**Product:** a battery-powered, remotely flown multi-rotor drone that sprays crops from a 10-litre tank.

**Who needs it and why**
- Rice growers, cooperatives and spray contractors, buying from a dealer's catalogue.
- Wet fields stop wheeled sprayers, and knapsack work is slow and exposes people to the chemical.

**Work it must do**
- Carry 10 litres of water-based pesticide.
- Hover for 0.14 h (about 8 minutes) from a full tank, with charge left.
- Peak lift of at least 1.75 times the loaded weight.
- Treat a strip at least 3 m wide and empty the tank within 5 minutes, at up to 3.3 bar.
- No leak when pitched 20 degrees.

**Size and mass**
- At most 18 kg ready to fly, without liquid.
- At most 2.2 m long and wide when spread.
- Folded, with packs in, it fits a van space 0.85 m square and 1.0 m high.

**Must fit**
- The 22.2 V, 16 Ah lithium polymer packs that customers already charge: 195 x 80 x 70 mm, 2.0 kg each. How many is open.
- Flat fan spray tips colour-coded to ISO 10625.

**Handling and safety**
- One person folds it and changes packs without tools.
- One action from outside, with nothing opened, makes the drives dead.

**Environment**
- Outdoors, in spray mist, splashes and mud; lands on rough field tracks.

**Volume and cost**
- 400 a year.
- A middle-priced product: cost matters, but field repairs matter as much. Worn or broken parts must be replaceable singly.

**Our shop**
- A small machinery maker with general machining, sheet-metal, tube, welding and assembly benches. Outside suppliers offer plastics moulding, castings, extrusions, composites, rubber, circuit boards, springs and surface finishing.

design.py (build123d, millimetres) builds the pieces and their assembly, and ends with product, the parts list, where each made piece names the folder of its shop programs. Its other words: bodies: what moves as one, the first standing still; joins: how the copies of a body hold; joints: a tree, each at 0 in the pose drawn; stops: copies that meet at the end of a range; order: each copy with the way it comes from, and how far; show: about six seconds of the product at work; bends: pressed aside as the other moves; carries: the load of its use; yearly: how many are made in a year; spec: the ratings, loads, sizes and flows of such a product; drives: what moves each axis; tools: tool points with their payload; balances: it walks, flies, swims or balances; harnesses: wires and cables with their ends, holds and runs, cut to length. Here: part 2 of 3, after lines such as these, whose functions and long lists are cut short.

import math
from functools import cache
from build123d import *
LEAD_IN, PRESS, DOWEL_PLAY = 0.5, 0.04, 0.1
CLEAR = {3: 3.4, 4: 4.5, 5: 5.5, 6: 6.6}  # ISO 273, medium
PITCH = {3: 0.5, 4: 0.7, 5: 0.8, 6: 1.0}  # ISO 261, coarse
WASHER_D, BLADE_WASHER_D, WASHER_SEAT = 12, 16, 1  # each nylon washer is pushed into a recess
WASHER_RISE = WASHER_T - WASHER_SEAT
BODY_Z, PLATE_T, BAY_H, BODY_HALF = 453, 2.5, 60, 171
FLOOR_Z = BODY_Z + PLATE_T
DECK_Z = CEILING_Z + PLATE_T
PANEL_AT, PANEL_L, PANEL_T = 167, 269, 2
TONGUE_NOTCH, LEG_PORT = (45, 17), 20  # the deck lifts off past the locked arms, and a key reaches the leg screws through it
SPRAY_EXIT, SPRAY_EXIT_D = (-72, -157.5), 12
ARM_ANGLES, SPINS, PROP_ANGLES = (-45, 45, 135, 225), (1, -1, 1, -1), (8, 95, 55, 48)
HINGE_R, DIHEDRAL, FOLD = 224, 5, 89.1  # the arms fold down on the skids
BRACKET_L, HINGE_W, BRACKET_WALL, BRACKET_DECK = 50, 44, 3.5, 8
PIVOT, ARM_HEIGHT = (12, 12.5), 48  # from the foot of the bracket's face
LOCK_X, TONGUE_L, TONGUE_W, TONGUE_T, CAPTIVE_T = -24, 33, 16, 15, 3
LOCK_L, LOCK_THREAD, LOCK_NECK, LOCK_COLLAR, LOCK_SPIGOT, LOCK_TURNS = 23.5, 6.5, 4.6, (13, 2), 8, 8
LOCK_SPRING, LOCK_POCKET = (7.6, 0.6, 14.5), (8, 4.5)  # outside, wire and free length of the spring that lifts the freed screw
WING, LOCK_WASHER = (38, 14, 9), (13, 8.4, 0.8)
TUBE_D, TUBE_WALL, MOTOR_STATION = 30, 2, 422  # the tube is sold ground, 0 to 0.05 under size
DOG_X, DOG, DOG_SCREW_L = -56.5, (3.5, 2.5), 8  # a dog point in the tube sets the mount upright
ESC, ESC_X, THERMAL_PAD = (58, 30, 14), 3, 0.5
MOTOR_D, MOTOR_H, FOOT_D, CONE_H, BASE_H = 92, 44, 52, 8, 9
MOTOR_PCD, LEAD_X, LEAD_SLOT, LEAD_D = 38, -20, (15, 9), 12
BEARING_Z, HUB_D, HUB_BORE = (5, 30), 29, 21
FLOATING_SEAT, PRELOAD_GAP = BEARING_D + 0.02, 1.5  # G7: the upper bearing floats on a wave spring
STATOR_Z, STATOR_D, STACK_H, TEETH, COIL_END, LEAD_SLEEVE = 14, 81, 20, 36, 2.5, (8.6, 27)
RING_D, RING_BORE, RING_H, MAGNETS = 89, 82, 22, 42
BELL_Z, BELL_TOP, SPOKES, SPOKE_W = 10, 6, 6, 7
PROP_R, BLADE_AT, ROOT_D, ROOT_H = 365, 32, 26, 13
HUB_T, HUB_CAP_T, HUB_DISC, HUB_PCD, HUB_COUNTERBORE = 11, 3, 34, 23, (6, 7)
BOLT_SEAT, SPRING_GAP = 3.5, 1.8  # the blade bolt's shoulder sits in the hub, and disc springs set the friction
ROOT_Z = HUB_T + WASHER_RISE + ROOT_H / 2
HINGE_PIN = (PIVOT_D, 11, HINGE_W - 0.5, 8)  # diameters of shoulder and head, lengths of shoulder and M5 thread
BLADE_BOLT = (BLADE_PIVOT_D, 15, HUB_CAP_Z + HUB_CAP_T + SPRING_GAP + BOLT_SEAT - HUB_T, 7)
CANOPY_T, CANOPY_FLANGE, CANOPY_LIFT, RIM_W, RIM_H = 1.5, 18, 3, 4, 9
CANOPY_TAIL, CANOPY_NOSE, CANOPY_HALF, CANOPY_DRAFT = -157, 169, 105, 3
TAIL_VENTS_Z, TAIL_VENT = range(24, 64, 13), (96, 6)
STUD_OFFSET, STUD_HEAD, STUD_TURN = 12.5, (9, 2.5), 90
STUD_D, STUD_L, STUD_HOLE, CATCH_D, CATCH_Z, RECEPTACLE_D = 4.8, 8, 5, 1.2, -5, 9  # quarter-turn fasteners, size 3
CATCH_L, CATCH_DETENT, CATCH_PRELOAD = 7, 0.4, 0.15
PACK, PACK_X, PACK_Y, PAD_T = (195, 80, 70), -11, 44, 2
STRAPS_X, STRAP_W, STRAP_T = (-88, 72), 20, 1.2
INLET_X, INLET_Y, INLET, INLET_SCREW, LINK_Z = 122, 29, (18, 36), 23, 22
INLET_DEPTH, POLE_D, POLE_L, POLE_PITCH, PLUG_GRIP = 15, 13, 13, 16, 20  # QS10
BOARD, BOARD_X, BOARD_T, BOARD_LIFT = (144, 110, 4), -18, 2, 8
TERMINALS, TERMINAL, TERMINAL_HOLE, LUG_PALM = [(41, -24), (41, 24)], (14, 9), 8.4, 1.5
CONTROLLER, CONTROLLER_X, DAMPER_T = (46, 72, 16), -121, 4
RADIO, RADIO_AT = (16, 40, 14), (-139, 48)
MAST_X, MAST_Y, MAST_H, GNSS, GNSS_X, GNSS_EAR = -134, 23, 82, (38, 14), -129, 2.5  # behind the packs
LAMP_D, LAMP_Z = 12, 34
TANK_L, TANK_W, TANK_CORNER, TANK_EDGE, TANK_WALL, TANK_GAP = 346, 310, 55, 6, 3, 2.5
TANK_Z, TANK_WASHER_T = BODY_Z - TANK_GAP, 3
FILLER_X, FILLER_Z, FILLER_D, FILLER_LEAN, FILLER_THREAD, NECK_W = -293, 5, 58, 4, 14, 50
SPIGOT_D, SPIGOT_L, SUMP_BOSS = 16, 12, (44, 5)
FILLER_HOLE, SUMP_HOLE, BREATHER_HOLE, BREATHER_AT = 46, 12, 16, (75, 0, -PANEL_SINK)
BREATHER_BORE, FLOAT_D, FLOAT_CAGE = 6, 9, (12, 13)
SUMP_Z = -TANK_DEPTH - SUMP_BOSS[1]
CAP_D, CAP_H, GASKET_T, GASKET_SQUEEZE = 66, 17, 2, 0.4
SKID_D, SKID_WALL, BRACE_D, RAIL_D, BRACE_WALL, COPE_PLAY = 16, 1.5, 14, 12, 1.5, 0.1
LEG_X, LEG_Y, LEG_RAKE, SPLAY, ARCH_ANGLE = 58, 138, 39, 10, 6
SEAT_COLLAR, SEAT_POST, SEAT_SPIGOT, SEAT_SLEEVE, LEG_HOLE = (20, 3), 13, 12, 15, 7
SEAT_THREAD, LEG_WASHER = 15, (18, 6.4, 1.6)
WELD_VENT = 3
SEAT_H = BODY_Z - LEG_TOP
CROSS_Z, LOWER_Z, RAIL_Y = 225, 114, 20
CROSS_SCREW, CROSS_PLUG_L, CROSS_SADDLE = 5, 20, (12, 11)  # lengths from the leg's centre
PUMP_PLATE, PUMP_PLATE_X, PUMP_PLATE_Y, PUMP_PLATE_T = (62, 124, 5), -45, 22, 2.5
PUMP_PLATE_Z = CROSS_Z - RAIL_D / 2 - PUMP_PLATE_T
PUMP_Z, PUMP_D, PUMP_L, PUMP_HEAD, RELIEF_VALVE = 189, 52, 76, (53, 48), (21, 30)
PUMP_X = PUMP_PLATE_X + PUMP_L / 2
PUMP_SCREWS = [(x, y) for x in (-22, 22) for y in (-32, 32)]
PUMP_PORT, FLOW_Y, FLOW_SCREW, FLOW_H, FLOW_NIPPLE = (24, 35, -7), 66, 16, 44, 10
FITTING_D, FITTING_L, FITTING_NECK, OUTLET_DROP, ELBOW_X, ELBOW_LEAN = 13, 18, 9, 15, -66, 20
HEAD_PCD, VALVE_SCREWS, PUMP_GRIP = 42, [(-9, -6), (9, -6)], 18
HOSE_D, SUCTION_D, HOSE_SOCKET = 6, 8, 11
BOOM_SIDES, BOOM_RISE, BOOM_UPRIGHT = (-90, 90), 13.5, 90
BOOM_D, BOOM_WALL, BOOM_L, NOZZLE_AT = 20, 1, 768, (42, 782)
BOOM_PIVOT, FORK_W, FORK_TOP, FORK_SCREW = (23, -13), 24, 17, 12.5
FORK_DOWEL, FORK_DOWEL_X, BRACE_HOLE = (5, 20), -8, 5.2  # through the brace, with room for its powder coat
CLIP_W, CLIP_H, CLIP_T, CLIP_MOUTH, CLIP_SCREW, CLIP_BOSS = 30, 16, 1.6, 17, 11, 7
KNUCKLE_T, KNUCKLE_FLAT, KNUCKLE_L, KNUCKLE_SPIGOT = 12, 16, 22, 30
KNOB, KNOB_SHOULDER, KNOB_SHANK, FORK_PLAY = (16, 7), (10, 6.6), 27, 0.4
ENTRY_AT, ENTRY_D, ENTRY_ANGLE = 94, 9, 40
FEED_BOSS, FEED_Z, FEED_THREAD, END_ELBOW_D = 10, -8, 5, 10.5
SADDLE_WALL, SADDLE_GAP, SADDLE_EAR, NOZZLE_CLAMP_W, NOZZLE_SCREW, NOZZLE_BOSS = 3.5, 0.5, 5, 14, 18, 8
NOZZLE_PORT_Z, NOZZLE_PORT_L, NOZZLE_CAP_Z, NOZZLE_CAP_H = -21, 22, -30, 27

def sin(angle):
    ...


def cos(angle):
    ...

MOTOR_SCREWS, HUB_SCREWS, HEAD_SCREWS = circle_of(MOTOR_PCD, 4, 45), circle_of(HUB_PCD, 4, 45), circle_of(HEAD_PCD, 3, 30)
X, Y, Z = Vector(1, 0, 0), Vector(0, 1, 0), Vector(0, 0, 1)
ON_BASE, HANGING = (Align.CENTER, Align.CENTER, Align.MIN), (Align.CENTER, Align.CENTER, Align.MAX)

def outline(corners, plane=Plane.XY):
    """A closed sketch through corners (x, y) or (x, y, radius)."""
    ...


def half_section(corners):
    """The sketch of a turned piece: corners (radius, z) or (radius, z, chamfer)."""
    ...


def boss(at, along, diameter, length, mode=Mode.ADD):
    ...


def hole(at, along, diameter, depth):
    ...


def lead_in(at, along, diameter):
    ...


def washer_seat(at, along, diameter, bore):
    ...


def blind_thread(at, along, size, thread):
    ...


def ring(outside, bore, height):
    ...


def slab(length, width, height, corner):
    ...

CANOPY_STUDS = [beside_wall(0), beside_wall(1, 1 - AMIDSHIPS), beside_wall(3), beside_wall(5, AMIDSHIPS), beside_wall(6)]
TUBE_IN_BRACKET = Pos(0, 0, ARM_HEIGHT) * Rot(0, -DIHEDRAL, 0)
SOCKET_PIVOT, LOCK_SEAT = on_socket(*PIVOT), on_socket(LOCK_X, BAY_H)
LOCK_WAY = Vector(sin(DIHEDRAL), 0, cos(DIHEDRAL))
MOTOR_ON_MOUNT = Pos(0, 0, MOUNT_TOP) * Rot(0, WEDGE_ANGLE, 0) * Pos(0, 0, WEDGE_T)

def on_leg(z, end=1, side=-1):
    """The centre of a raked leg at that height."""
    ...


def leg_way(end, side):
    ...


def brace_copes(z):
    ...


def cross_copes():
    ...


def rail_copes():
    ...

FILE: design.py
def coped_tube(copes, diameter=BRACE_D, onto=SKID_D, vented=True):
    """A tube between two others, notched to each, with a vent for welding."""
    (start, _), (end, _) = copes
    way = (end - start).normalized()
    with BuildPart() as tube:
        with BuildSketch(Plane(start, z_dir=way)):
            Circle(diameter / 2)
            Circle(diameter / 2 - BRACE_WALL, mode=Mode.SUBTRACT)
        extrude(amount=(end - start).length)
        for at, along in copes:
            hole(at - along * 30, along, onto + COPE_PLAY, 60)
        if vented:
            hole((0, 0, 0), -Z, WELD_VENT, diameter)
    return tube.part


def make_pump_rail():
    return coped_tube(rail_copes(), RAIL_D, BRACE_D)


def make_lower_brace():
    with BuildPart() as brace:
        add(coped_tube(brace_copes(LOWER_Z), vented=False))
        hole((0, -BRACE_D / 2, 0), Y, BRACE_HOLE, BRACE_D)
    return brace.part


def make_cross_tube():
    return coped_tube(cross_copes(), onto=SKID_D - COPE_PLAY)  # screwed to the legs, so notched without play


def cross_joint(end, side):
    """Where a leg meets a cross tube, with Z outward along the tube and X up the leg."""
    up = leg_way(end, side)
    return Plane(on_leg(CROSS_Z, end, side), x_dir=(up.X, 0, up.Z), z_dir=(0, side, 0)).location


def notched_to_leg(out, diameter, length, bore):
    """A bored round piece from the leg's centre, cut away where the slanting leg runs."""
    up = leg_way(1, 1)
    along = Vector(math.hypot(up.X, up.Z), 0, up.Y)
    with BuildPart() as piece:
        boss((0, 0, 0), out, diameter, length)
        hole(along * -30, along, SKID_D, 60)
        hole((0, 0, 0), out, bore, length)
    return piece.part


def make_cross_plug():
    """Welded into the end of a cross tube, and tapped."""
    return notched_to_leg(-Z, BRACE_D - 2 * BRACE_WALL - COPE_PLAY, CROSS_PLUG_L, CROSS_SCREW)


def make_cross_saddle():
    """Spreads the screw's force on the round leg."""
    return notched_to_leg(Z, *CROSS_SADDLE, CLEAR[CROSS_SCREW])


SEAT_SECTION = [(0, -SEAT_SPIGOT), (SKID_D / 2 - SKID_WALL - 0.2, -SEAT_SPIGOT, 1), (SKID_D / 2 - SKID_WALL - 0.2, 0), (SEAT_COLLAR[0] / 2, 0),
                (SEAT_COLLAR[0] / 2, SEAT_COLLAR[1]), (SEAT_POST / 2, SEAT_COLLAR[1]), (SEAT_POST / 2, SEAT_H, LEAD_IN), (0, SEAT_H)]


def make_leg_seat():
    """Welded into a leg: the tank rests on its collar, and the body is screwed to its post."""
    with BuildPart() as seat:
        revolve(half_section(SEAT_SECTION))
        blind_thread((0, 0, SEAT_H), -Z, 6, SEAT_THREAD)
        hole((0, 0, -SEAT_SPIGOT), Z, WELD_VENT, SEAT_SPIGOT + SEAT_H)  # vents the loop for welding, and the leg screw shuts it
    return seat.part


def make_pump_plate():
    with BuildPart() as plate:
        with BuildSketch():
            with Locations((0, PUMP_PLATE_Y)):
                RectangleRounded(*PUMP_PLATE)
            with Locations(*PUMP_SCREWS):
                Circle(CLEAR[4] / 2, mode=Mode.SUBTRACT)
            with Locations((0, FLOW_Y)):
                Circle(7, mode=Mode.SUBTRACT)
            with Locations((-FLOW_SCREW, FLOW_Y), (FLOW_SCREW, FLOW_Y)):
                Circle(CLEAR[3] / 2, mode=Mode.SUBTRACT)
        extrude(amount=PUMP_PLATE_T)
    return plate.part


# ---------------------------------------------------------------- booms

FORK_FLOOR, FORK_GAP = BOOM_PIVOT[0] - BOOM_D / 2, KNUCKLE_T + 2 * WASHER_RISE + FORK_PLAY
FORK_CAP_T = BRACE_D / 2 + 3


def make_boom_fork():
    """Clamped and pinned on a lower brace. The floor of its slot stops the boom spread and upright."""
    (px, pz), r = BOOM_PIVOT, BOOM_D / 2
    with BuildPart() as fork:
        with BuildSketch(Plane.XZ):
            add(outline([(SADDLE_GAP, pz - r, 3), (px, pz - r), (px, pz + r), (FORK_FLOOR, pz + r, 4.5), (FORK_FLOOR, FORK_TOP, 2), (SADDLE_GAP, FORK_TOP)]))
            with Locations(BOOM_PIVOT):
                Circle(r)
            Circle(BRACE_D / 2, mode=Mode.SUBTRACT)
        extrude(amount=FORK_W / 2, both=True)
        with Locations((FORK_FLOOR, 0, 0)):
            Box(40, FORK_GAP, 60, align=(Align.MIN, Align.CENTER, Align.CENTER), mode=Mode.SUBTRACT)
        hole((px, 0, pz), Y, KNOB_SHOULDER[0], FORK_W)
        lead_in((px, FORK_W / 2, pz), -Y, KNOB_SHOULDER[0])
        hole((px, 0, pz), -Y, 6, FORK_W)
        hole((0, 0, 0), X, FORK_DOWEL[0], FORK_FLOOR)
        for z in (-FORK_SCREW, FORK_SCREW):
            hole((0, 0, z), X, 4, FORK_FLOOR)
    return fork.part


def make_fork_cap():
    with BuildPart() as cap:
        with BuildSketch(Plane.XZ):
            add(outline([(-FORK_CAP_T, -FORK_TOP, 1), (-SADDLE_GAP, -FORK_TOP), (-SADDLE_GAP, FORK_TOP), (-FORK_CAP_T, FORK_TOP, 1)]))
            Circle(BRACE_D / 2, mode=Mode.SUBTRACT)
        extrude(amount=FORK_W / 2, both=True)
        for z in (-FORK_SCREW, FORK_SCREW):
            hole((0, 0, z), -X, CLEAR[4], FORK_CAP_T)
        hole((0, 0, 0), -X, FORK_DOWEL[0] + DOWEL_PLAY, FORK_CAP_T)
    return cap.part


KNUCKLE_HEEL = 12
KNUCKLE_SECTION = [(0, -KNUCKLE_HEEL), (BOOM_D / 2, -KNUCKLE_HEEL), (BOOM_D / 2, KNUCKLE_L), (BOOM_D / 2 - BOOM_WALL - 0.12, KNUCKLE_L),
                   (BOOM_D / 2 - BOOM_WALL - 0.12, KNUCKLE_L + KNUCKLE_SPIGOT, LEAD_IN), (0, KNUCKLE_L + KNUCKLE_SPIGOT)]


def make_boom_knuckle():
    """Along Z, with the boom's upper side toward -X: round there, with a heel below on which the spread boom rests."""
    r = BOOM_D / 2
    with BuildPart() as knuckle:
        revolve(half_section(KNUCKLE_SECTION))
        hole((0, 0, KNUCKLE_L + KNUCKLE_SPIGOT), -Z, 14, KNUCKLE_SPIGOT - 4)
        with Locations(*[(0, side * (KNUCKLE_T / 2 + r), KNUCKLE_FLAT) for side in (-1, 1)]):
            Box(2 * BOOM_D, BOOM_D, 2 * BOOM_D, align=HANGING, mode=Mode.SUBTRACT)
        with BuildSketch(Plane.XZ):
            Rectangle(BOOM_D, BOOM_D, align=Align.MAX)
            Rectangle(2 * BOOM_D, 2 * BOOM_D, rotation=-BOOM_RISE, align=Align.MAX, mode=Mode.INTERSECT)
            Circle(r - 0.1, mode=Mode.SUBTRACT)
            with Locations(Rot(0, 0, -BOOM_RISE) * Pos(0, -r)):
                Rectangle(2 * BOOM_D, BOOM_D, align=(Align.CENTER, Align.MAX))
        extrude(amount=r, both=True, mode=Mode.SUBTRACT)
        hole((0, -r, 0), Y, 6.1, BOOM_D)
        for side in (-1, 1):
            washer_seat((0, side * KNUCKLE_T / 2, 0), -side * Y, WASHER_D, 6.1)
    return knuckle.part


KNOB_PLAIN = KNUCKLE_T + WASHER_RISE - WASHER_SEAT
KNOB_SECTION = [(0, -KNOB_SHANK), (3, -KNOB_SHANK, 0.6), (3, 0), (KNOB_SHOULDER[0] / 2 - 0.05, 0), (KNOB_SHOULDER[0] / 2 - 0.05, KNOB_SHOULDER[1]),
                (KNOB[0] / 2, KNOB_SHOULDER[1], LEAD_IN), (KNOB[0] / 2, KNOB_SHOULDER[1] + KNOB[1], 1), (0, KNOB_SHOULDER[1] + KNOB[1])]


def make_boom_knob():
    """Its shoulder reaches through one cheek of the fork and presses washers and knuckle against the other; a nut locks the setting."""
    with BuildPart() as knob:
        revolve(half_section(KNOB_SECTION))
    return knob.part


ENTRY_WAY = Vector(-sin(ENTRY_ANGLE), 0, cos(ENTRY_ANGLE))
BOOM_ENTRY = (Vector(BOOM_D / 2, 0, ENTRY_AT - KNUCKLE_L) - ENTRY_WAY * 7, ENTRY_WAY, ENTRY_D, 16)
FEED_SLOT = (BOOM_L + KNUCKLE_L - NOZZLE_AT[1], FEED_BOSS)


def make_boom_tube():
    """Along Z, with its underside toward X. The hose to the outer nozzle runs inside."""
    with BuildPart() as tube:
        add(ring(BOOM_D, BOOM_D - 2 * BOOM_WALL, BOOM_L))
        hole(*BOOM_ENTRY)
        with BuildSketch(Plane.YZ), Locations((0, BOOM_L)):  # the outer nozzle slides in with its elbow
            SlotCenterToCenter(2 * FEED_SLOT[0], FEED_SLOT[1], rotation=90)
        extrude(amount=BOOM_D, mode=Mode.SUBTRACT)
    return tube.part


def saddle_sketch(side):
    """Half of a ring clamp round the boom, with an ear at each side."""
    with BuildSketch(Plane.YZ) as sketch:
        Circle(BOOM_D / 2 + SADDLE_WALL)
        Rectangle(2 * NOZZLE_SCREW + 8, 2 * SADDLE_EAR)
        fillet([v for v in sketch.vertices() if abs(v.X) < NOZZLE_SCREW], 3.2)
        Circle(BOOM_D / 2, mode=Mode.SUBTRACT)
        with Locations((0, side * (SADDLE_GAP - BOOM_D))):
            Rectangle(4 * BOOM_D, 2 * BOOM_D, mode=Mode.SUBTRACT)
    return sketch.sketch


def make_nozzle_clamp():
    with BuildPart() as clamp:
        extrude(saddle_sketch(1), NOZZLE_CLAMP_W / 2, both=True)
        for y in (-NOZZLE_SCREW, NOZZLE_SCREW):
            hole((0, y, 0), Z, CLEAR[3], BOOM_D)
    return clamp.part


# ---------------------------------------------------------------- bought parts

def screw(size, length, head, key):
    with BuildPart() as piece:
        revolve(half_section([(0, -length), (size / 2, -length, 0.12 * size), (size / 2, 0), *head, (0, head[-1][1])]))
        if key:
            with BuildSketch(Plane.XY.offset(head[-1][1])):
                RegularPolygon(key / 2, 6, major_radius=False)
            extrude(amount=-0.55 * head[-1][1], mode=Mode.SUBTRACT)
    return piece.part


def cap_screw(size, length):  # ISO 4762
    r, key = {3: (2.75, 2.5), 4: (3.5, 3)}[size]
    return screw(size, length, [(r, 0), (r, size, 0.1 * size)], key)


def button_screw(size, length):  # ISO 7380
    (r, key), h = {3: (2.85, 2), 4: (3.8, 2.5), 5: (4.75, 3), 6: (5.25, 4)}[size], 0.55 * size
    return screw(size, length, [(r, 0), (r, 0.15 * h), (0.85 * r, 0.55 * h), (0.5 * r, h)], key)


def make_dog_screw():
    """From the shoulder behind its point."""
    r, top = DOG[0] / 2, DOG_SCREW_L - DOG[1]
    with BuildPart() as piece:
        revolve(half_section([(0, -DOG[1]), (r, -DOG[1], 0.3), (r, 0), (2.5, 0, LEAD_IN), (2.5, top, LEAD_IN), (0, top)]))
        with BuildSketch(Plane.XY.offset(top)):
            RegularPolygon(1.25, 6, major_radius=False)
        extrude(amount=-3, mode=Mode.SUBTRACT)
    return piece.part


def dowel(diameter, length):  # ISO 2338
    with BuildPart() as pin:
        Cylinder(diameter / 2, length, align=ON_BASE)
        chamfer(pin.edges().filter_by(GeomType.CIRCLE), diameter / 10)
    return pin.part


def locknut(size):  # ISO 10511
    flats, nut, height = {4: (7, 3.2, 5), 5: (8, 4.7, 6.2), 6: (10, 5.2, 7)}[size]
    with BuildPart() as piece:
        with BuildSketch():
            RegularPolygon(flats / 2, 6, major_radius=False)
        extrude(amount=nut)
        boss((0, 0, nut), Z, flats - 0.6, height - nut)
        hole((0, 0, 0), Z, size, height)
    return piece.part


def make_blade_spring():
    """Three disc springs DIN 2093 C16 in series, pressed from 2.7 to the gap: 140 N."""
    bore, rim, t = 4.1, 8, 0.4
    cone = SPRING_GAP / 3 - t
    a, b, c = t + cone, 2 * (t + cone), SPRING_GAP
    with BuildPart() as stack:
        revolve(half_section([(rim, 0), (rim, t), (bore + 0.2, a), (rim, a + cone), (rim, b + t), (bore + 0.2, c), (bore, c), (bore, c - t),
                              (rim - 0.2, b), (bore, a + t), (bore, cone), (rim - 0.2, 0)]))
    return stack.part


def make_bearing_spring():
    """Three waves, pressed from 2.5 to the gap: 40 N on both bearings, in the way of the lift."""
    bore, rim, t = 10.3, 11.8, 0.3
    with BuildPart() as spring:
        for start in (0, 180):
            sections = [Plane.XZ.rotated((0, 0, angle)) * Pos(0, (PRELOAD_GAP - t) * sin(1.5 * angle) ** 2) * outline([(bore, 0), (rim, 0), (rim, t), (bore, t)])
                        for angle in range(start, start + 181, 15)]
            loft(sections)
    return spring.part


def make_lock_spring():
    return ring(LOCK_SPRING[0], LOCK_SPRING[0] - 2 * LOCK_SPRING[1], LOCK_POCKET[1] + LOCK_WASHER[2])


def make_canopy_stud():
    """From under its head, with the bail folded flat. A quarter turn hooks its cam under the receptacle's spring, which drops into a notch."""
    (head_d, head_h), slot = STUD_HEAD, CATCH_D + 0.2
    with BuildPart() as stud:
        revolve(half_section([(0, -STUD_L), (STUD_D / 2, -STUD_L, LEAD_IN), (STUD_D / 2, 0), (head_d / 2, 0), (head_d / 2, head_h, 0.8), (0, head_h)]))
        with Locations((3.5, 0, 1)):
            Torus(5.5, 0.6)
        with BuildSketch(Plane.XY.offset(CATCH_Z - CATCH_D / 2 + CATCH_DETENT)):
            with PolarLocations(0, 2):
                Rectangle(STUD_D, STUD_D, align=(Align.MIN, Align.MAX))
            Rectangle(2 * STUD_D, slot)
            Rectangle(slot, 2 * STUD_D)
        extrude(amount=slot, mode=Mode.SUBTRACT)
        hole((-CATCH_L / 2, 0, CATCH_Z + CATCH_PRELOAD), X, CATCH_D, CATCH_L)
        with Locations((0, 0, CATCH_Z)):
            Box(slot, 2 * STUD_D, STUD_L, align=HANGING, mode=Mode.SUBTRACT)
    return stud.part


def make_stud_receptacle():
    """Pressed in from below, so that the stud pulls its flange against the deck. The canopy lands on its top."""
    r, bore, low, top = (RECEPTACLE_D + PRESS) / 2, STUD_HOLE / 2, -PLATE_T - 1.2, CANOPY_LIFT
    with BuildPart() as receptacle:
        revolve(half_section([(bore, low), (r + 2, low), (r + 2, -PLATE_T), (r, -PLATE_T), (r, top, 0.2), (r - 0.8, top), (r - 0.8, top - 1), (bore, top - 1, LEAD_IN)]))
        hole((-CATCH_L / 2, 0, top + CANOPY_T + CATCH_Z), X, CATCH_D, CATCH_L)
    return receptacle.part


def make_receptacle_spring():
    with BuildPart() as spring:
        boss((-CATCH_L / 2, 0, 0), X, CATCH_D, CATCH_L)
    return spring.part


def make_deck_plug():
    r, low = LEG_PORT / 2, -PLATE_T - 2
    with BuildPart() as plug:
        revolve(half_section([(0, 0), (r - 1.2, 0), (r - 1.2, low), (r - 0.4, low), (r + 0.4, -PLATE_T), (r, -PLATE_T), (r, 0), (r + 1.5, 0), (r + 1.5, 1.2, 0.8), (0, 1.2)]))
    return plug.part


def tapped_hexagon(flats, size, height):
    with BuildPart() as piece:
        with BuildSketch():
            RegularPolygon(flats / 2, 6, major_radius=False)
            Circle(size / 2, mode=Mode.SUBTRACT)
        extrude(amount=height)
    return piece.part


def make_spray_grommet():
    bore, groove, rim, lip = 2.2, SPRAY_EXIT_D / 2, SPRAY_EXIT_D / 2 + 1.5, 1.5
    with BuildPart() as grommet:
        revolve(half_section([(bore, -lip, 1), (groove - 0.3, -lip), (groove + 0.6, 0), (groove, 0), (groove, PLATE_T), (rim, PLATE_T),
                              (rim, PLATE_T + lip, 1), (bore, PLATE_T + lip, 1)]))
    return grommet.part


def make_stator():
    yoke, tip = 29, STATOR_D / 2
    with BuildPart() as stator:
        with BuildSketch():
            Circle(tip)
            Circle(tip - 1.2, mode=Mode.SUBTRACT)
            with PolarLocations(tip, TEETH, 180 / TEETH):
                Rectangle(4, 1.6, mode=Mode.SUBTRACT)
            Circle(yoke)
            Circle(HUB_D / 2 + 0.02, mode=Mode.SUBTRACT)
            with PolarLocations(22, SPOKES, 180 / SPOKES):
                Circle(4.5, mode=Mode.SUBTRACT)
        extrude(amount=STACK_H)
        with Locations((0, 0, STACK_H / 2)), PolarLocations((yoke + tip) / 2 - 0.7, TEETH):
            Box(tip - yoke - 0.8, 4.6, STACK_H + 2 * COIL_END)
        boss((LEAD_X, 0, 0), -Z, *LEAD_SLEEVE)
    return stator.part


def make_magnet_ring():
    with BuildPart() as rotor:
        with BuildSketch():
            Circle(RING_D / 2 - 0.02)
            Circle(RING_BORE / 2, mode=Mode.SUBTRACT)
            with PolarLocations(RING_BORE / 2, MAGNETS):
                Rectangle(4, 1.2, mode=Mode.SUBTRACT)
        extrude(amount=RING_H)
    return rotor.part


def make_speed_controller():
    with BuildPart() as unit:
        add(slab(*ESC, 3))
        chamfer(unit.edges().group_by(Axis.Z)[-1], 1)
    return unit.part


def make_battery():
    with BuildPart() as pack:
        Box(*PACK, align=ON_BASE)
        fillet(pack.edges(), 4)
    return pack.part


def make_battery_strap():
    """Round the pack and through two slots of the top plate."""
    y, top, low = PACK[1] / 2, PAD_T + PACK[2], -PLATE_T
    with BuildPart() as strap:
        for t, mode in ((STRAP_T, Mode.ADD), (0, Mode.SUBTRACT)):
            extrude(outline([(-y - t, low - t), (y + t, low - t), (y + t, top + t, 4 + t), (-y - t, top + t, 4 + t)], Plane.YZ), STRAP_W / 2, both=True, mode=mode)
    return strap.part


def make_battery_socket():
    with BuildPart() as socket:
        with BuildSketch(Plane.XY.offset(1)):
            RectangleRounded(*INLET, 3.8)
        extrude(amount=-1 - INLET_DEPTH)
        with BuildSketch(Plane.XY.offset(-PLATE_T)):
            RectangleRounded(INLET[0], 2 * INLET_SCREW + 8, 3.8)
            with Locations((0, -INLET_SCREW), (0, INLET_SCREW)):
                Circle(1.5, mode=Mode.SUBTRACT)
        extrude(amount=-6)
        with Locations((0, 0, 1)), GridLocations(0, POLE_PITCH, 1, 2):
            Cylinder(POLE_D / 2, POLE_L + 0.5, align=HANGING, mode=Mode.SUBTRACT)
    return socket.part


def make_battery_plug():
    """From the socket's mouth; its sprung poles grip in the socket."""
    with BuildPart() as plug:
        add(slab(*INLET, PLUG_GRIP, 3.8))
        chamfer(plug.edges().group_by(Axis.Z)[-1], 1.5)
        with GridLocations(0, POLE_PITCH, 1, 2):
            Cylinder((POLE_D + PRESS) / 2, POLE_L, align=HANGING)
        chamfer(plug.edges().group_by(Axis.Z)[0], LEAD_IN)
    return plug.part


def make_isolating_link():
    """A plug with bridged poles and a finger ring."""
    with BuildPart() as link:
        add(make_battery_plug())
        with Locations(Pos(0, 0, PLUG_GRIP + 2) * Rot(0, 90, 0)):
            Torus(12, 2)
    return link.part


def make_power_terminal():
    with BuildPart() as terminal:
        r, spigot = TERMINAL[0] / 2, TERMINAL_HOLE / 2 - 0.1
        revolve(half_section([(3, -BOARD_T), (spigot, -BOARD_T, 0.3), (spigot, 0), (r, 0), (r, TERMINAL[1], LEAD_IN), (3, TERMINAL[1])]))
    return terminal.part


CONTROLLER_PORTS = {"io": (16, 0, 10), "gnss": (0, 0, 6), "receiver": (0, -22, 3), "telemetry": (0, 22, 4), "lamp": (-12, 0, 5)}  # x, y, pins


def make_flight_controller():
    with BuildPart() as unit:
        add(slab(*CONTROLLER, 5))
        chamfer(unit.edges().group_by(Axis.Z)[-1], 1.5)
        for x, y, pins in CONTROLLER_PORTS.values():
            with Locations((x, y, CONTROLLER[2])):
                Box(4.5, 1.25 * pins + 1.6, 3, align=HANGING, mode=Mode.SUBTRACT)  # JST GH
    return unit.part


def radio(side):
    with BuildPart() as unit:
        add(slab(*RADIO, 2))
        boss((1, side * (RADIO[1] / 2 - 6), RADIO[2]), Z, 6, 46)
    return unit.part


def make_satellite_receiver():
    with BuildPart() as unit:
        Cylinder(GNSS[0] / 2, GNSS[1], align=ON_BASE)
        fillet(unit.edges().sort_by(Axis.Z)[-1], 6)
        with BuildSketch(), Locations((MAST_X - GNSS_X, 0)):  # two ears off its centre fix the compass's heading
            SlotCenterToCenter(2 * MAST_Y, 8, rotation=90)
            with GridLocations(0, 2 * MAST_Y, 1, 2):
                Circle(1.6, mode=Mode.SUBTRACT)
        extrude(amount=GNSS_EAR)
    return unit.part


def make_status_lamp():
    with BuildPart() as lamp:
        revolve(half_section([(0, -10), (LAMP_D / 2, -10), (LAMP_D / 2, 0), (10, 0), (10, 6, 3), (0, 6)]))
    return lamp.part


def spin_weld_fitting(size, length, bore, flange, pilot):
    """From the face that is welded to the tank."""
    with BuildPart() as fitting:
        boss((0, 0, 0), Z, size, length)
        boss((0, 0, 0), Z, flange, 1.2)
        boss((0, 0, 0), -Z, pilot - 0.4, TANK_WALL - 0.5)
        hole((0, 0, length), -Z, bore, length + TANK_WALL)
    return fitting.part


def make_tank_breather():
    """Open while the tank is filled: 18 l of air a minute at 2 mbar. Liquid that reaches it floats the ball against the bore."""
    cage_d, cage_l = FLOAT_CAGE
    with BuildPart() as breather:
        add(spin_weld_fitting(BREATHER_HOLE, 5, BREATHER_BORE, BREATHER_HOLE + 8, BREATHER_HOLE))
        boss((0, 0, 0), -Z, cage_d + 3, cage_l + 1.5)
        hole((0, 0, 1), -Z, cage_d, cage_l + 1)
        hole((0, -cage_d, -TANK_WALL - BREATHER_BORE / 2), Y, BREATHER_BORE, 2 * cage_d)
        hole((-cage_d, 0, 1.6 - cage_l), X, 3, 2 * cage_d)
    return breather.part


def make_breather_float():
    with BuildPart() as ball:
        Sphere(FLOAT_D / 2)
    return ball.part


def make_tank_cap():
    """From the gasket's seat; ribbed, and closed, as the filler lies under the liquid when the nose is up."""
    with BuildPart() as cap:
        revolve(half_section([(0, 0), (FILLER_D / 2, 0), (FILLER_D / 2, 2 - CAP_H), (CAP_D / 2, 2 - CAP_H), (CAP_D / 2, 2, 1), (0, 2)]))
        with PolarLocations(CAP_D / 2 + 0.8, 24):
            Cylinder(1.5, 2 * CAP_H, mode=Mode.SUBTRACT)
    return cap.part


def make_tank_outlet():
    """From the gasket's seat: union nut, strainer housing and a push-in branch."""
    with BuildPart() as outlet:
        revolve(half_section([(0, -OUTLET_DROP - 7), (8, -OUTLET_DROP - 7, 2), (8, -3), (10.5, -3, 1), (10.5, SPIGOT_L, 1), (0, SPIGOT_L)]))
        boss((0, 0, -OUTLET_DROP), Y, FITTING_D, FITTING_L)
        hole((0, 0, 0), Z, SPIGOT_D, SPIGOT_L)
        hole((0, 0, 0), -Z, SUCTION_D, OUTLET_DROP + 4)
        hole((0, 0, -OUTLET_DROP), Y, SUCTION_D - 2, FITTING_L)
        hole((0, FITTING_L, -OUTLET_DROP), -Y, SUCTION_D, HOSE_SOCKET)
    return outlet.part


def make_pump_motor():
    top = PUMP_PLATE_Z - PUMP_Z
    with BuildPart() as motor:
        boss((0, 0, 0), -X, PUMP_D, PUMP_L)
        fillet(motor.edges().sort_by(Axis.X)[0], 5)
        with Locations((-PUMP_L / 2, 0, top)):
            Box(60, 30, 20, align=HANGING)
            Box(60, 76, 4, align=HANGING)
            with Locations(*PUMP_SCREWS):
                Cylinder(5, 7, align=HANGING)
                Cylinder(CLEAR[4] / 2, 7, align=HANGING, mode=Mode.SUBTRACT)
        hole((-8, 0, 0), -X, 32, PUMP_L - 18)
        hole((0, 0, 0), -X, 6.05, PUMP_L - 3)
        for at in HEAD_SCREWS:
            hole((0, *at), -X, 3, 8)
    return motor.part


def make_pump_rotor():
    """Armature, shaft and the eccentric that works the diaphragm."""
    with BuildPart() as rotor:
        boss((12, 0, 0), -X, 6, PUMP_L + 8)
        boss((-8.2, 0, 0), -X, 10, PUMP_L - 18.4)
        boss((-14, 0, 0), -X, 31, PUMP_L - 34)
        boss((3, 0, 1.5), X, 16, 8)
    return rotor.part


def make_pump_head():
    (length, size), (x, y, z) = PUMP_HEAD, PUMP_PORT
    with BuildPart() as head:
        with BuildSketch(Plane.YZ), Locations((0, -3)):
            RectangleRounded(size + 4, size, 11)
        extrude(amount=length)
        chamfer(head.edges().group_by(Axis.X)[-1], 5)
        boss((x, -y, z), Y, 17, 2 * y)
        hole((x, -y, z), Y, HOSE_D, 2 * y)
        hole(PUMP_PORT, -Y, SUCTION_D, HOSE_SOCKET)
        hole((0, 0, 0), X, 22, 14)
        for at in HEAD_SCREWS:
            hole((0, *at), X, CLEAR[3], length)
            hole((PUMP_GRIP, *at), X, 6, length)
        for at in VALVE_SCREWS:
            hole((length, *at), -X, 3, 9)
    return head.part


def make_relief_valve():
    length, size = RELIEF_VALVE
    with BuildPart() as valve:
        with BuildSketch(Plane.YZ.offset(PUMP_HEAD[0])), Locations((0, -6)):
            RectangleRounded(size, size, 4)
        extrude(amount=length)
        chamfer(valve.edges().group_by(Axis.X)[-1], 2)
        for y, z in VALVE_SCREWS:
            hole((PUMP_HEAD[0], y, z), X, CLEAR[3], length)
            hole((PUMP_HEAD[0] + PUMP_GRIP, y, z), X, 6, length)
    return valve.part


def make_flow_sensor():
    with BuildPart() as sensor:
        with BuildSketch():
            RectangleRounded(2 * FLOW_SCREW + 10, 32, 10)
        extrude(amount=FLOW_NIPPLE - FLOW_H)
        boss((0, 0, FLOW_NIPPLE), -Z, FITTING_D, FLOW_H + FLOW_NIPPLE)
        hole((0, 0, FLOW_NIPPLE), -Z, HOSE_D, FLOW_H + FLOW_NIPPLE)
        for x in (-FLOW_SCREW, FLOW_SCREW):
            hole((x, 0, 0), -Z, 3, 9)
    return sensor.part


def push_in(ports, stem=None):
    """A push-in fitting for 6 mm hose, with a plug-in stem if it has one."""
    with BuildPart() as fitting:
        Box(FITTING_D, FITTING_D, FITTING_D)
        chamfer(fitting.edges(), 2)
        for way in ports:
            boss((0, 0, 0), way, FITTING_D - 3, FITTING_L)
            boss(way * 7, way, FITTING_D, FITTING_L - 10)
            boss(way * FITTING_L, -way, FITTING_D, 1.5)
        if stem:
            boss((0, 0, 0), stem, FITTING_D - 3, FITTING_NECK)
            boss((0, 0, 0), stem, HOSE_D, FITTING_NECK + 12)
        for way in [*ports, stem] if stem else ports:
            hole(way * -2.5, way, HOSE_D - 2 - 0.2 * (way == ports[0]), 2 * FITTING_L)
        for way in ports:
            hole(way * FITTING_L, -way, HOSE_D, HOSE_SOCKET)
    return fitting.part


def nozzle_body(ports=()):
    """Saddle and body, with ports for hoses and, last, for a valve, or else with a tapped boss that reaches into the boom."""
    with BuildPart() as body:
        extrude(saddle_sketch(-1), NOZZLE_CLAMP_W / 2, both=True)
        boss((0, 0, -BOOM_D / 2 - 1), -Z, 20, -NOZZLE_CAP_Z - BOOM_D / 2 - 1)
        boss((0, 0, NOZZLE_CAP_Z), -Z, 16, 14)
        for way in ports:
            boss((0, 0, NOZZLE_PORT_Z), way, FITTING_D - 1, NOZZLE_PORT_L)
        if not ports:
            boss((0, 0, FEED_Z), -Z, FEED_BOSS - 0.2, FEED_THREAD)
            hole((0, 0, FEED_Z), -Z, 6, FEED_THREAD + 2)
            hole((0, 0, FEED_Z), -Z, 5, BOOM_D)
        hole((0, 0, NOZZLE_PORT_Z + 4), -Z, 7, 40)
        for way in ports:
            hole((0, 0, NOZZLE_PORT_Z), way, HOSE_D - 2, NOZZLE_PORT_L)
        for way in ports[:-1]:
            hole(way * NOZZLE_PORT_L + Z * NOZZLE_PORT_Z, -way, HOSE_D, HOSE_SOCKET)
        for y in (-NOZZLE_SCREW, NOZZLE_SCREW):
            boss((0, y, -NOZZLE_BOSS), Z, 7, NOZZLE_BOSS - SADDLE_EAR)
            hole((0, y, 0), -Z, 3, NOZZLE_BOSS)
    return body.part


def make_end_elbow():
    """Screwed down on its seal in the outer nozzle body; a collet and an O-ring hold the hose in its socket."""
    r, tip = FEED_BOSS / 2 - 0.5, FEED_Z - FEED_THREAD
    with BuildPart() as elbow:
        revolve(half_section([(0, tip), (3, tip, LEAD_IN), (3, FEED_Z), (r, FEED_Z), (r, 5.5, 1), (0, 5.5)]))
        boss((0, 0, 0), -X, END_ELBOW_D, FITTING_L)
        hole((0, 0, 2.2), -Z, 3.6, BOOM_D)
        hole((0, 0, 0), -X, HOSE_D - 2, FITTING_L)
        hole((-FITTING_L, 0, 0), X, HOSE_D, HOSE_SOCKET)
    return elbow.part


CLIP_REACH = on_leg(LOWER_Z, 1, 1).Y + BOOM_PIVOT[0] - PANEL_AT - PANEL_T / 2


def make_boom_clip():
    """From the side panel's face. Its jaws let the upright boom in and out at about 15 N."""
    r, t, half = BOOM_D / 2, CLIP_T, CLIP_MOUTH / 2
    throat = CLIP_REACH + math.sqrt(r ** 2 - half ** 2)
    with BuildPart() as clip:
        with BuildSketch(Plane.XZ):
            Rectangle(r + t, CLIP_REACH, align=(Align.CENTER, Align.MIN))
            Rectangle(r - t, CLIP_REACH, align=(Align.CENTER, Align.MIN), mode=Mode.SUBTRACT)
            Rectangle(CLIP_W, t, align=(Align.CENTER, Align.MIN))
            with Locations((0, CLIP_REACH)):
                Circle(r + t)
            add(outline([(-half - t, throat - 0.5), (half + t, throat - 0.5), (half + t + 3, throat + 5), (-half - t - 3, throat + 5)]))
            add(outline([(-half, throat), (half, throat), (half + 6, throat + 10), (-half - 6, throat + 10)]), mode=Mode.SUBTRACT)
            with Locations((0, CLIP_REACH)):
                Circle(r, mode=Mode.SUBTRACT)
        extrude(amount=CLIP_H / 2, both=True)
        for x in (-CLIP_SCREW, CLIP_SCREW):
            boss((x, 0, 0), Z, 6.4, CLIP_BOSS)
            hole((x, 0, 0), Z, 3, CLIP_BOSS)
    return clip.part


def make_drip_valve():
    with BuildPart() as valve:
        revolve(half_section([(0, 0), (6, 0), (6, -7), (8.5, -7), (8.5, 5, 2), (0, 5)]))
    return valve.part

def make_nozzle_cap():
    """A winged bayonet cap with its flat fan tip."""
    low = -NOZZLE_CAP_H
    with BuildPart() as cap:
        revolve(half_section([(8, 0), (13, 0, 1), (13, low, 2), (5, low), (5, low - 5, 2), (0.6, low - 5), (0.6, low - 2), (3, low), (3, -14), (8, -14)]))
        for side in (-1, 1):
            extrude(outline([(side * 11, -2), (side * 19, -5, 3), (side * 20, low, 2), (side * 11, low + 4)], Plane.YZ), 3, both=True)
        with Locations((0, 0, low - 5)):
            Box(12, 1.4, 3, mode=Mode.SUBTRACT)
    return cap.part


def make_elbow_tie():
    with BuildPart() as tie:
        for t, mode in ((1, Mode.ADD), (0, Mode.SUBTRACT)):
            with BuildSketch(Plane.YZ), Locations((0, -FITTING_D / 2)):
                SlotOverall(BRACE_D + FITTING_D + 2 * t, BRACE_D + 2 * t, rotation=90)
            extrude(amount=2, both=True, mode=mode)
    return tie.part


# ---------------------------------------------------------------- places

HERE, FLIP = Location(), Rot(180, 0, 0)
HINGES = [Rot(0, 0, angle) * Pos(HINGE_R, 0, FLOOR_Z) for angle in ARM_ANGLES]
LOCKS = [hinge * Pos(LOCK_X, 0, BAY_H + TONGUE_T + LOCK_WASHER[2]) for hinge in HINGES]
PINS = [hinge * Pos(PIVOT[0], 0, PIVOT[1]) * Rot(-90, 0, 0) for hinge in HINGES]
ARMS = [hinge * TUBE_IN_BRACKET for hinge in HINGES]
MOUNTS = [arm * Pos(MOTOR_STATION, 0, 0) for arm in ARMS]
MOTORS = [mount * MOTOR_ON_MOUNT for mount in MOUNTS]
ROTORS = [motor * Rot(0, 0, prop - arm) for motor, prop, arm in zip(MOTORS, PROP_ANGLES, ARM_ANGLES)]
HUBS = [rotor * Pos(0, 0, MOTOR_H) for rotor in ROTORS]
BLADES = [hub * Rot(0, 0, angle) * Pos(BLADE_AT, 0, ROOT_Z) for hub in HUBS for angle in (0, 180)]
PANELS = [Rot(0, 0, angle) * Pos(0, PANEL_T / 2 - PANEL_AT, FLOOR_Z + BAY_H / 2) * Rot(90, 0, 0) for angle in (0, 90, 180, 270)]
PACKS = [Pos(0, side * PACK_Y, DECK_Z) for side in (-1, 1)]
INLETS = [Pos(INLET_X, side * INLET_Y, DECK_Z) for side in (-1, 1)]
LINK = PANELS[1] * Pos(0, LINK_Z - BAY_H / 2, PLATE_T) * Rot(0, 0, -90)
SKIDS = [HERE, Rot(0, 0, 180)]
LEGS = [skid * Pos(end * LEG_X, -LEG_Y, 0) for skid in SKIDS for end in (-1, 1)]
CROSS_JOINTS = [cross_joint(end, side) for side in (-1, 1) for end in (1, -1)]
FORKS = [Rot(0, 0, angle) * Pos(on_leg(LOWER_Z, 1, 1).Y, 0, LOWER_Z) for angle in BOOM_SIDES]
BOOM_PINS = [fork * Pos(BOOM_PIVOT[0], -FORK_PLAY / 2, BOOM_PIVOT[1]) * Rot(-90, 0, 0) for fork in FORKS]
BOOMS = [fork * Pos(BOOM_PIVOT[0], -FORK_PLAY / 2, BOOM_PIVOT[1]) * Rot(0, -BOOM_RISE, 0) for fork in FORKS]
NOZZLES = [boom * Pos(x, 0, 0) for boom in BOOMS for x in NOZZLE_AT]
CANOPY = Pos(0, 0, DECK_Z + CANOPY_LIFT)
STUDS = [CANOPY * stud * Pos(0, 0, CANOPY_T) for stud in CANOPY_STUDS]
TAIL_WALL = CANOPY * Pos(CANOPY_TAIL, 0, 0) * Rot(0, 90 + CANOPY_DRAFT, 90) * Pos(0, (TAIL_VENTS_Z[0] + TAIL_VENTS_Z[-1]) / 2, CANOPY_T)
TANK = Pos(0, 0, TANK_Z)
OUTLET = TANK * Pos(0, 0, SUMP_Z - SPIGOT_L - GASKET_T + GASKET_SQUEEZE)
PUMP = Pos(PUMP_X, 0, PUMP_Z)
SHELF = Pos(PUMP_PLATE_X, 0, PUMP_PLATE_Z)
FLOW = SHELF * Pos(0, FLOW_Y, 0)
TEE = FLOW * Pos(0, 0, -FLOW_H - FITTING_NECK)
PUMP_ELBOW = PUMP * Pos(PUMP_PORT[0], -PUMP_PORT[1] - FITTING_NECK, PUMP_PORT[2]) * Rot(0, -ELBOW_LEAN, 0)
BRACE_ELBOW = Pos(ELBOW_X, on_leg(LOWER_Z).Y, LOWER_Z - (BRACE_D + FITTING_D) / 2)


def fitted(piece, frames, places=(HERE,)):
    """A copy at each place in each frame."""
    return [frame * place * piece for frame in frames for place in places]


def level(points, z, turn=HERE):
    return [Pos(x, y, z) * turn for x, y in points]


def both_faces(half):
    return [Pos(0, 0, half), FLIP * Pos(0, 0, half)]


def point(frame, *at):
    return list((frame * Pos(*at)).position)


def way(frame, *along):
    return list((frame * Pos(*along)).position - frame.position)


# ---------------------------------------------------------------- parts list

def thread(d, start, end, male=False, pitch=None):
    return {"male": male, "d": d, "pitch": pitch or PITCH[d], "from": list(start), "to": list(end)}


def unit(name, finish, material, grams, *threads):
    return {"bought": name, "finish": finish, "material": material, "grams": grams, **({"threads": list(threads)} if threads else {})}


CARBON = "phenolic laminate"
BLADE_NYLON = "PA6-GF30"
ALU, HARD_ALU, SHEET_ALU, STAINLESS = "aluminium 6061-T6", "aluminium 7075-T6", "aluminium 5052-H32", "stainless steel 303"
PIN_STEEL = "alloy steel 42CrMo4"  # as sold, about 30 HRC
RED, BLACK, MATT, COATED = "#b8221c anodised aluminium", "#18191b anodised aluminium", "#1c1e20 plastic", "black paint"

MADE = {
    "Bottom plate": (CARBON, MATT), "Top plate": (CARBON, MATT), "Side panel": (CARBON, MATT), "Rear panel": (CARBON, MATT),
    "Standoff": (ALU, RED), "Antenna mast": (ALU, RED), "Power board": ("FR4", "green plastic"),
    "Battery pad": ("foam", "black rubber"), "Damping pad": ("foam", "black rubber"),
    "Canopy": ("ABS", "#e02a14 paint"), "Canopy seal": ("foam", "black rubber"),
    "Hinge bracket": (HARD_ALU, RED), "Arm socket": (HARD_ALU, RED), "Hinge pin": (PIN_STEEL, "zinc steel"),
    "Lock screw": (STAINLESS, "stainless steel"), "Lock wing": (HARD_ALU, RED), "Arm tube": (CARBON, MATT), "Arm grommet": ("rubber EPDM", "black rubber"),
    "Motor mount": (ALU, RED), "Mount cover": (SHEET_ALU, RED), "Motor wedge": (ALU, "aluminium"),
    "Motor base": (ALU, BLACK), "Motor bell": (ALU, BLACK), "Motor shaft": (STAINLESS, "stainless steel"),
    "Bearing spacer": (STAINLESS, "stainless steel"), "Bell spacer": (STAINLESS, "stainless steel"), "Shaft retainer": (STAINLESS, "stainless steel"),
    "Propeller hub": (HARD_ALU, BLACK), "Hub plate": (HARD_ALU, BLACK), "Blade bolt": (PIN_STEEL, "zinc steel"),
    "Blade CCW": (BLADE_NYLON, MATT), "Blade CW": (BLADE_NYLON, MATT),
    "Tank": ("HDPE", "#e6ebe8 plastic"), "Tank washer": ("rubber EPDM", "black rubber"),
    "Skid loop": (ALU, COATED), "Pump rail": (ALU, COATED), "Lower brace": (ALU, COATED), "Cross tube": (ALU, COATED),
    "Leg seat": (ALU, COATED), "Pump plate": (SHEET_ALU, COATED),
    "Boom fork": (ALU, BLACK), "Fork cap": (ALU, BLACK), "Boom knuckle": (ALU, BLACK), "Boom knob": (HARD_ALU, RED),
    "Boom tube": (CARBON, MATT), "Nozzle clamp": (ALU, BLACK), "Front panel": (CARBON, MATT),
    "Cross plug": (ALU, COATED), "Cross saddle": (ALU, BLACK),
}

PLANNED_THREADS = {
    "Hinge bracket": [thread(6, (LOCK_X, 0, BAY_H), (LOCK_X, 0, BAY_H - BRACKET_DECK))],
    "Arm socket": [thread(6, *(Vector(LOCK_SEAT[0], 0, LOCK_SEAT[1]) + LOCK_WAY * (TONGUE_T - LOCK_POCKET[1] - z) for z in (0, CAPTIVE_T)))],
    "Lock screw": [thread(6, (0, 0, LOCK_THREAD - LOCK_L), (0, 0, -LOCK_L), True)],
    "Hinge pin": [thread(5, (0, 0, -HINGE_PIN[2]), (0, 0, -sum(HINGE_PIN[2:])), True)],
    "Blade bolt": [thread(5, (0, 0, -BLADE_BOLT[2]), (0, 0, -sum(BLADE_BOLT[2:])), True)],
    "Propeller hub": [thread(5, (x, 0, HUB_T - BOLT_SEAT), (x, 0, 0)) for x in (-BLADE_AT, BLADE_AT)],
    "Boom fork": [thread(6, *((BOOM_PIVOT[0], -y / 2, BOOM_PIVOT[1]) for y in (FORK_GAP, FORK_W)))],
    "Boom knob": [thread(6, (0, 0, -KNOB_PLAIN), (0, 0, -KNOB_SHANK), True)],
}

PUMP_MOTOR = "DC motor 12 V 45 W of a spray pump, with eccentric and rubber feet"
MOTOR_KIT = "frameless outrunner motor kit 8120, 120 rpm/V, 44.4 V 2400 W"
FLOAT_VALVE = "spin-weld float vent valve, 6 mm bore"
RECEPTACLE = "flanged press-in quarter-turn receptacle size 3, knurled, with spring wire"
BOUGHT = {
    "Stator": unit(MOTOR_KIT, "copper", "copper", 290),
    "Magnet ring": unit(MOTOR_KIT, "steel", "steel", 125),
    "Speed controller": unit("potted brushless speed controller for 6S to 14S, 60 V 80 A, with soft start", "black plastic", "aluminium", 60),
    "Thermal pad": unit("self-adhesive thermal pad 0.5 mm", "grey rubber", "silicone", 2),
    "Flight controller": unit("spraying flight controller 5 V 2 W, with inertial sensors and barometer", "dark grey plastic", "ABS", 65),
    "Satellite receiver": unit("GNSS receiver with compass 5 V", "white plastic", "ABS", 24),
    "Radio receiver": unit("2.4 GHz S.BUS receiver 5 V", "black plastic", "ABS", 14),
    "Telemetry radio": unit("915 MHz telemetry radio 5 V", "black plastic", "ABS", 18),
    "Status lamp": unit("three-colour LED panel lamp 5 V, M12 x 1", "white plastic", "PC", 6, thread(LAMP_D, (0, 0, 0), (0, 0, -10), True, 1)),
    "Battery": unit("lithium polymer pack 6S 22.2 V 16 Ah 15C, with protection board, thermistor and leads", "#5a6068 plastic", "PVC", 2000),
    "Battery strap": unit("hook-and-loop battery strap 20 mm", "black fabric", "fabric", 7),
    "Battery socket": unit("QS10 anti-spark panel socket, two poles, 180 A, 300 A peak, brass inserts", "black plastic", "PA6", 30,
                           *[thread(3, (0, y, -PLATE_T), (0, y, -PLATE_T - 6)) for y in (-INLET_SCREW, INLET_SCREW)]),
    "Battery plug": unit("QS10 polarised plug, two poles, 180 A, 300 A peak", "black plastic", "PA6", 30),
    "Isolating link": unit("QS10 anti-spark loop key, 180 A, 300 A peak", "#c8321e plastic", "PA6", 38),
    "Power terminal": unit("tinned solder-in power terminal M6, 250 A", "steel", "brass", 10, thread(6, (0, 0, TERMINAL[1]), (0, 0, -BOARD_T))),
    "Board spacer": unit(f"hexagon spacer M3x{BOARD_LIFT}, tapped through", "brass", "brass", 1.5, thread(3, (0, 0, 0), (0, 0, BOARD_LIFT))),
    "Canopy stud": unit("quarter-turn stud size 3, with folding bail", "stainless steel", "stainless steel 304", 2.3),
    "Stud retainer": unit("push-on retainer for a quarter-turn stud size 3", "stainless steel", "stainless spring steel 301", 0.1),
    "Stud receptacle": unit(RECEPTACLE, "stainless steel", "stainless steel 304", 2.7),
    "Receptacle spring": {**unit(RECEPTACLE, "stainless steel", "stainless spring steel 301", 0.06), "flexible": True},
    "Deck plug": unit("snap-in blanking plug for a 20 mm hole", "black plastic", "LDPE", 0.8),
    "Boom clip": {**unit("snap-in stand-off pipe clip 20 mm, M3 inserts", "black plastic", "PA6", 4,
                         *[thread(3, (x, 0, 0), (x, 0, CLIP_BOSS)) for x in (-CLIP_SCREW, CLIP_SCREW)]), "flexible": True},
    "Skid wrap": {**unit("self-adhesive PVC protection tape 25 mm", "#8f9a9c plastic", "PVC", 22), "flexible": True},
    "Vent membrane": unit("self-adhesive water-repellent polyester vent mesh", "black plastic", "PET", 1),
    "Spray grommet": unit("slit snap-in rubber bush for a 12 mm hole", "black rubber", "rubber EPDM", 1),
    "Lamp nut": unit("panel nut M12 x 1", "black plastic", "PA6", 0.5, thread(LAMP_D, (0, 0, 0), (0, 0, 4), pitch=1)),
    "Blade spring": unit("three disc springs DIN 2093 C16 in series, 16 x 8.2 x 0.4, free height 2.7", "stainless steel", "stainless spring steel 301", 1.4),
    "Bearing spring": unit("wave spring washer for a 24 mm bearing seat, 23.6 x 20.6 x 0.3, free height 2.5", "stainless steel", "stainless spring steel 301", 0.3),
    "Lock spring": unit("compression spring, outside {}, wire {}, free length {}, 4 active coils".format(*LOCK_SPRING), "stainless steel", "stainless spring steel 301", 0.3),
    "Lock washer": unit("serrated safety washer S8, A2", "stainless steel", "stainless steel 304", 0.5),
    "Dog screw": unit("ISO 4028 dog point set screw M5x8, A2", "stainless steel", "stainless steel 304", 0.9, thread(5, (0, 0, DOG_SCREW_L - DOG[1]), (0, 0, 0), True)),
    "Leg washer": unit("ISO 7093 large washer M6, A2", "stainless steel", "stainless steel 304", 2.8),
    "Filler neck": unit("spin-weld filler neck 58 x 4", "#e6ebe8 plastic", "HDPE", 17, thread(FILLER_D, (0, 0, FILLER_THREAD), (0, 0, 0), True, 4)),
    "Sump spigot": unit("spin-weld spigot M16", "#e6ebe8 plastic", "HDPE", 3, thread(SPIGOT_D, (0, 0, SPIGOT_L), (0, 0, 1.2), True, 2)),
    "Tank breather": unit(FLOAT_VALVE, "#e6ebe8 plastic", "HDPE", 2),
    "Breather float": unit(FLOAT_VALVE, "white plastic", "PP", 0.2),
    "Tank cap": unit("closed canister cap 58 x 4", "#1e9be0 plastic", "PP", 18, thread(FILLER_D, (0, 0, 0), (0, 0, 2 - CAP_H), pitch=4)),
    "Cap gasket": unit("flat gasket 58 x 48 x 2, FKM", "black rubber", "rubber FKM", 3),
    "Tank outlet": unit("tank outlet elbow M16 with strainer, 8 mm push-in", "black plastic", "PP", 10, thread(SPIGOT_D, (0, 0, SPIGOT_L), (0, 0, 0), pitch=2)),
    "Outlet gasket": unit("flat gasket 16 x 8 x 2, FKM", "black rubber", "rubber FKM", 0.5),
    "Pump motor": unit(PUMP_MOTOR, "black paint", "steel", 220, *[thread(3, (0, y, z), (-8, y, z)) for y, z in HEAD_SCREWS]),
    "Pump rotor": unit(PUMP_MOTOR, "steel", "steel", 130),
    "Pump head": unit("diaphragm pump head, 3.5 l/min, 3.3 bar, FKM valves, push-in ports 8 mm in and 6 mm out", "#d5dad4 plastic", "PP", 75,
                      *[thread(3, (PUMP_HEAD[0], y, z), (PUMP_HEAD[0] - 9, y, z)) for y, z in VALVE_SCREWS]),
    "Relief valve": unit("pressure relief valve for the pump head, 3.3 bar", "black plastic", "PP", 18),
    "Flow sensor": unit("turbine flow sensor 5 V, 0.3 to 6 l/min, 6 mm push-in", "black plastic", "acetal (POM)", 40,
                        *[thread(3, (x, 0, 0), (x, 0, -9)) for x in (-FLOW_SCREW, FLOW_SCREW)]),
    "Pump elbow": unit("push-in stem elbow 6 mm", "black plastic", "acetal (POM)", 5),
    "Hose tee": unit("push-in stem tee 6 mm", "black plastic", "acetal (POM)", 7),
    "Hose elbow": unit("push-in union elbow 6 mm", "black plastic", "acetal (POM)", 6),
    "End elbow": unit("push-in male elbow M6 for 6 mm hose, 10 bar, FKM seals", "white plastic", "acetal (POM)", 3,
                      thread(6, (0, 0, FEED_Z), (0, 0, FEED_Z - FEED_THREAD), True)),
    "Elbow tie": unit("cable tie 4 mm", "black plastic", "PA6", 0.5),
    "Inner nozzle body": unit("boom nozzle body for 20 mm tube, tee, 6 mm push-in", "black plastic", "acetal (POM)", 20,
                              thread(12, (0, NOZZLE_PORT_L, NOZZLE_PORT_Z), (0, NOZZLE_PORT_L - 8, NOZZLE_PORT_Z), True, 1.5),
                              *[thread(3, (0, y, -SADDLE_GAP), (0, y, -NOZZLE_BOSS)) for y in (-NOZZLE_SCREW, NOZZLE_SCREW)]),
    "Drip valve": unit("anti-drip valve cap M12 with FKM diaphragm, 0.7 bar", "#c8321e plastic", "acetal (POM)", 3, thread(12, (0, 0, 0), (0, 0, -7), pitch=1.5)),
    "Outer nozzle body": unit("boom nozzle body for 20 mm tube, M6 inlet, with FKM anti-drip strainer", "black plastic", "acetal (POM)", 19,
                              thread(6, (0, 0, FEED_Z), (0, 0, FEED_Z - FEED_THREAD - 2)),
                              *[thread(3, (0, y, -SADDLE_GAP), (0, y, -NOZZLE_BOSS)) for y in (-NOZZLE_SCREW, NOZZLE_SCREW)]),
    "Yellow nozzle": unit("flat fan nozzle 110-02 in bayonet cap, ISO 10625 yellow", "#f2c61e plastic", "acetal (POM)", 12),
    "Green nozzle": unit("flat fan nozzle 110-015 in bayonet cap, ISO 10625 green", "#22b878 plastic", "acetal (POM)", 12),
}

# Every structural screw in a metal thread without a locknut goes in with removable threadlocker; only those that spin are listed as joins
STANDARD = {
    "Leg screw": "ISO7380 M6x16", "Standoff screw": "ISO7380 M3x8", "Bracket screw": "ISO7380 M4x10", "Hinge washer": "NYLON M6", "Hinge nut": "ISO7040 M5",
    "Pinch screw": "ISO4762 M3x14", "Tube screw": "ISO7380 M4x10", "Clamp screw": "ISO4762 M3x20", "Cover screw": "ISO7380 M3x8", "Motor screw": "ISO4762 M4x20",
    "Bearing outer ring": "BEARING 6901", "Bearing inner ring": "BEARING 6901", "Retainer screw": "ISO7380 M5x12", "Hub screw": "ISO4762 M3x10",
    "Blade washer": "NYLON M8", "Board screw": "ISO7380 M3x6", "Mast screw": "ISO7380 M3x8", "Socket screw": "ISO7380 M3x8",
    "Clip screw": "ISO7380 M3x8", "Pump screw": "ISO7380 M4x16", "Pump nut": "ISO10511 M4", "Sensor screw": "ISO7380 M3x10", "Fork screw": "ISO4762 M4x20",
    "Boom washer": "NYLON M6", "Boom nut": "ISO7040 M6", "Nozzle screw": "ISO4762 M3x12", "Pump head screw": "ISO4762 M3x25", "Valve screw": "ISO4762 M3x25",
    "Terminal screw": "ISO7380 M6x10", "Terminal washer": "DIN137 M6", "Motor dowel": "ISO2338 3x16", "Fork dowel": "ISO2338 5x20",
    "Cross screw": "ISO7380 M5x30",
}


def pieces():
    made = {name: {"folder": name.lower().replace(" ", "_"), "material": material, "finish": finish} for name, (material, finish) in MADE.items()}
    for name, threads in PLANNED_THREADS.items():
        made[name]["threads"] = threads
    a2 = {"material": "stainless steel 304", "finish": "stainless steel"}
    return {**made, **BOUGHT, **{name: {"bought": size, **(a2 if size.startswith("ISO") else {})} for name, size in STANDARD.items()}}


# ---------------------------------------------------------------- bodies, joins and joints

PAIR, QUAD, FIVE = (1, 2), (1, 2, 3, 4), (1, 2, 3, 4, 5)


def lot(name, count, k=1):
    """The k-th set of so many copies."""
    return [f"{name}-{(k - 1) * count + n}" for n in range(1, count + 1)]


def of(k, *names):
    return [f"{name}-{k}" for name in names]


def blades_of(k):
    return lot("Blade CCW" if SPINS[k - 1] > 0 else "Blade CW", 2, (k + 1) // 2)


def bodies():
    found = {"airframe": ["Skid loop-1"], "pump rotor": ["Pump rotor-1"], "link": ["Isolating link-1"], "canopy": of(1, "Canopy", "Canopy seal", "Vent membrane")}
    found.update({f"stud {k}": of(k, "Canopy stud", "Stud retainer") for k in FIVE})
    for k in QUAD:
        found[f"arm {k}"] = (of(k, "Arm socket", "Hinge pin", "Hinge nut", "Pinch screw", "Arm tube", "Arm grommet", "Motor mount", "Mount cover", "Thermal pad",
                                "Speed controller", "Motor wedge", "Motor base", "Stator", "Bearing spring", "Dog screw", "Lock spring") + lot("Motor dowel", 2, k)
                             + lot("Tube screw", 2, k) + lot("Clamp screw", 6, k) + lot("Cover screw", 6, k) + lot("Motor screw", 4, k) + lot("Bearing outer ring", 2, k))
        found[f"wing screw {k}"] = of(k, "Lock screw", "Lock wing", "Lock washer")
        found[f"propeller {k}"] = (of(k, "Motor bell", "Magnet ring", "Motor shaft", "Bearing spacer", "Bell spacer", "Shaft retainer", "Retainer screw",
                                      "Propeller hub", "Hub plate")
                                   + lot("Bearing inner ring", 2, k) + lot("Hub screw", 4, k) + lot("Blade washer", 4, k)
                                   + lot("Blade spring", 2, k) + lot("Blade bolt", 2, k))
        found.update({f"blade {k}{letter}": [copy] for letter, copy in zip("ab", blades_of(k))})
    for k in PAIR:
        found[f"boom {k}"] = (of(k, "Boom knuckle", "Boom tube", "Inner nozzle body", "Drip valve", "Outer nozzle body", "End elbow", "Yellow nozzle", "Green nozzle")
                              + lot("Nozzle clamp", 2, k) + lot("Nozzle screw", 4, k) + lot("Boom washer", 2, k))
    return found
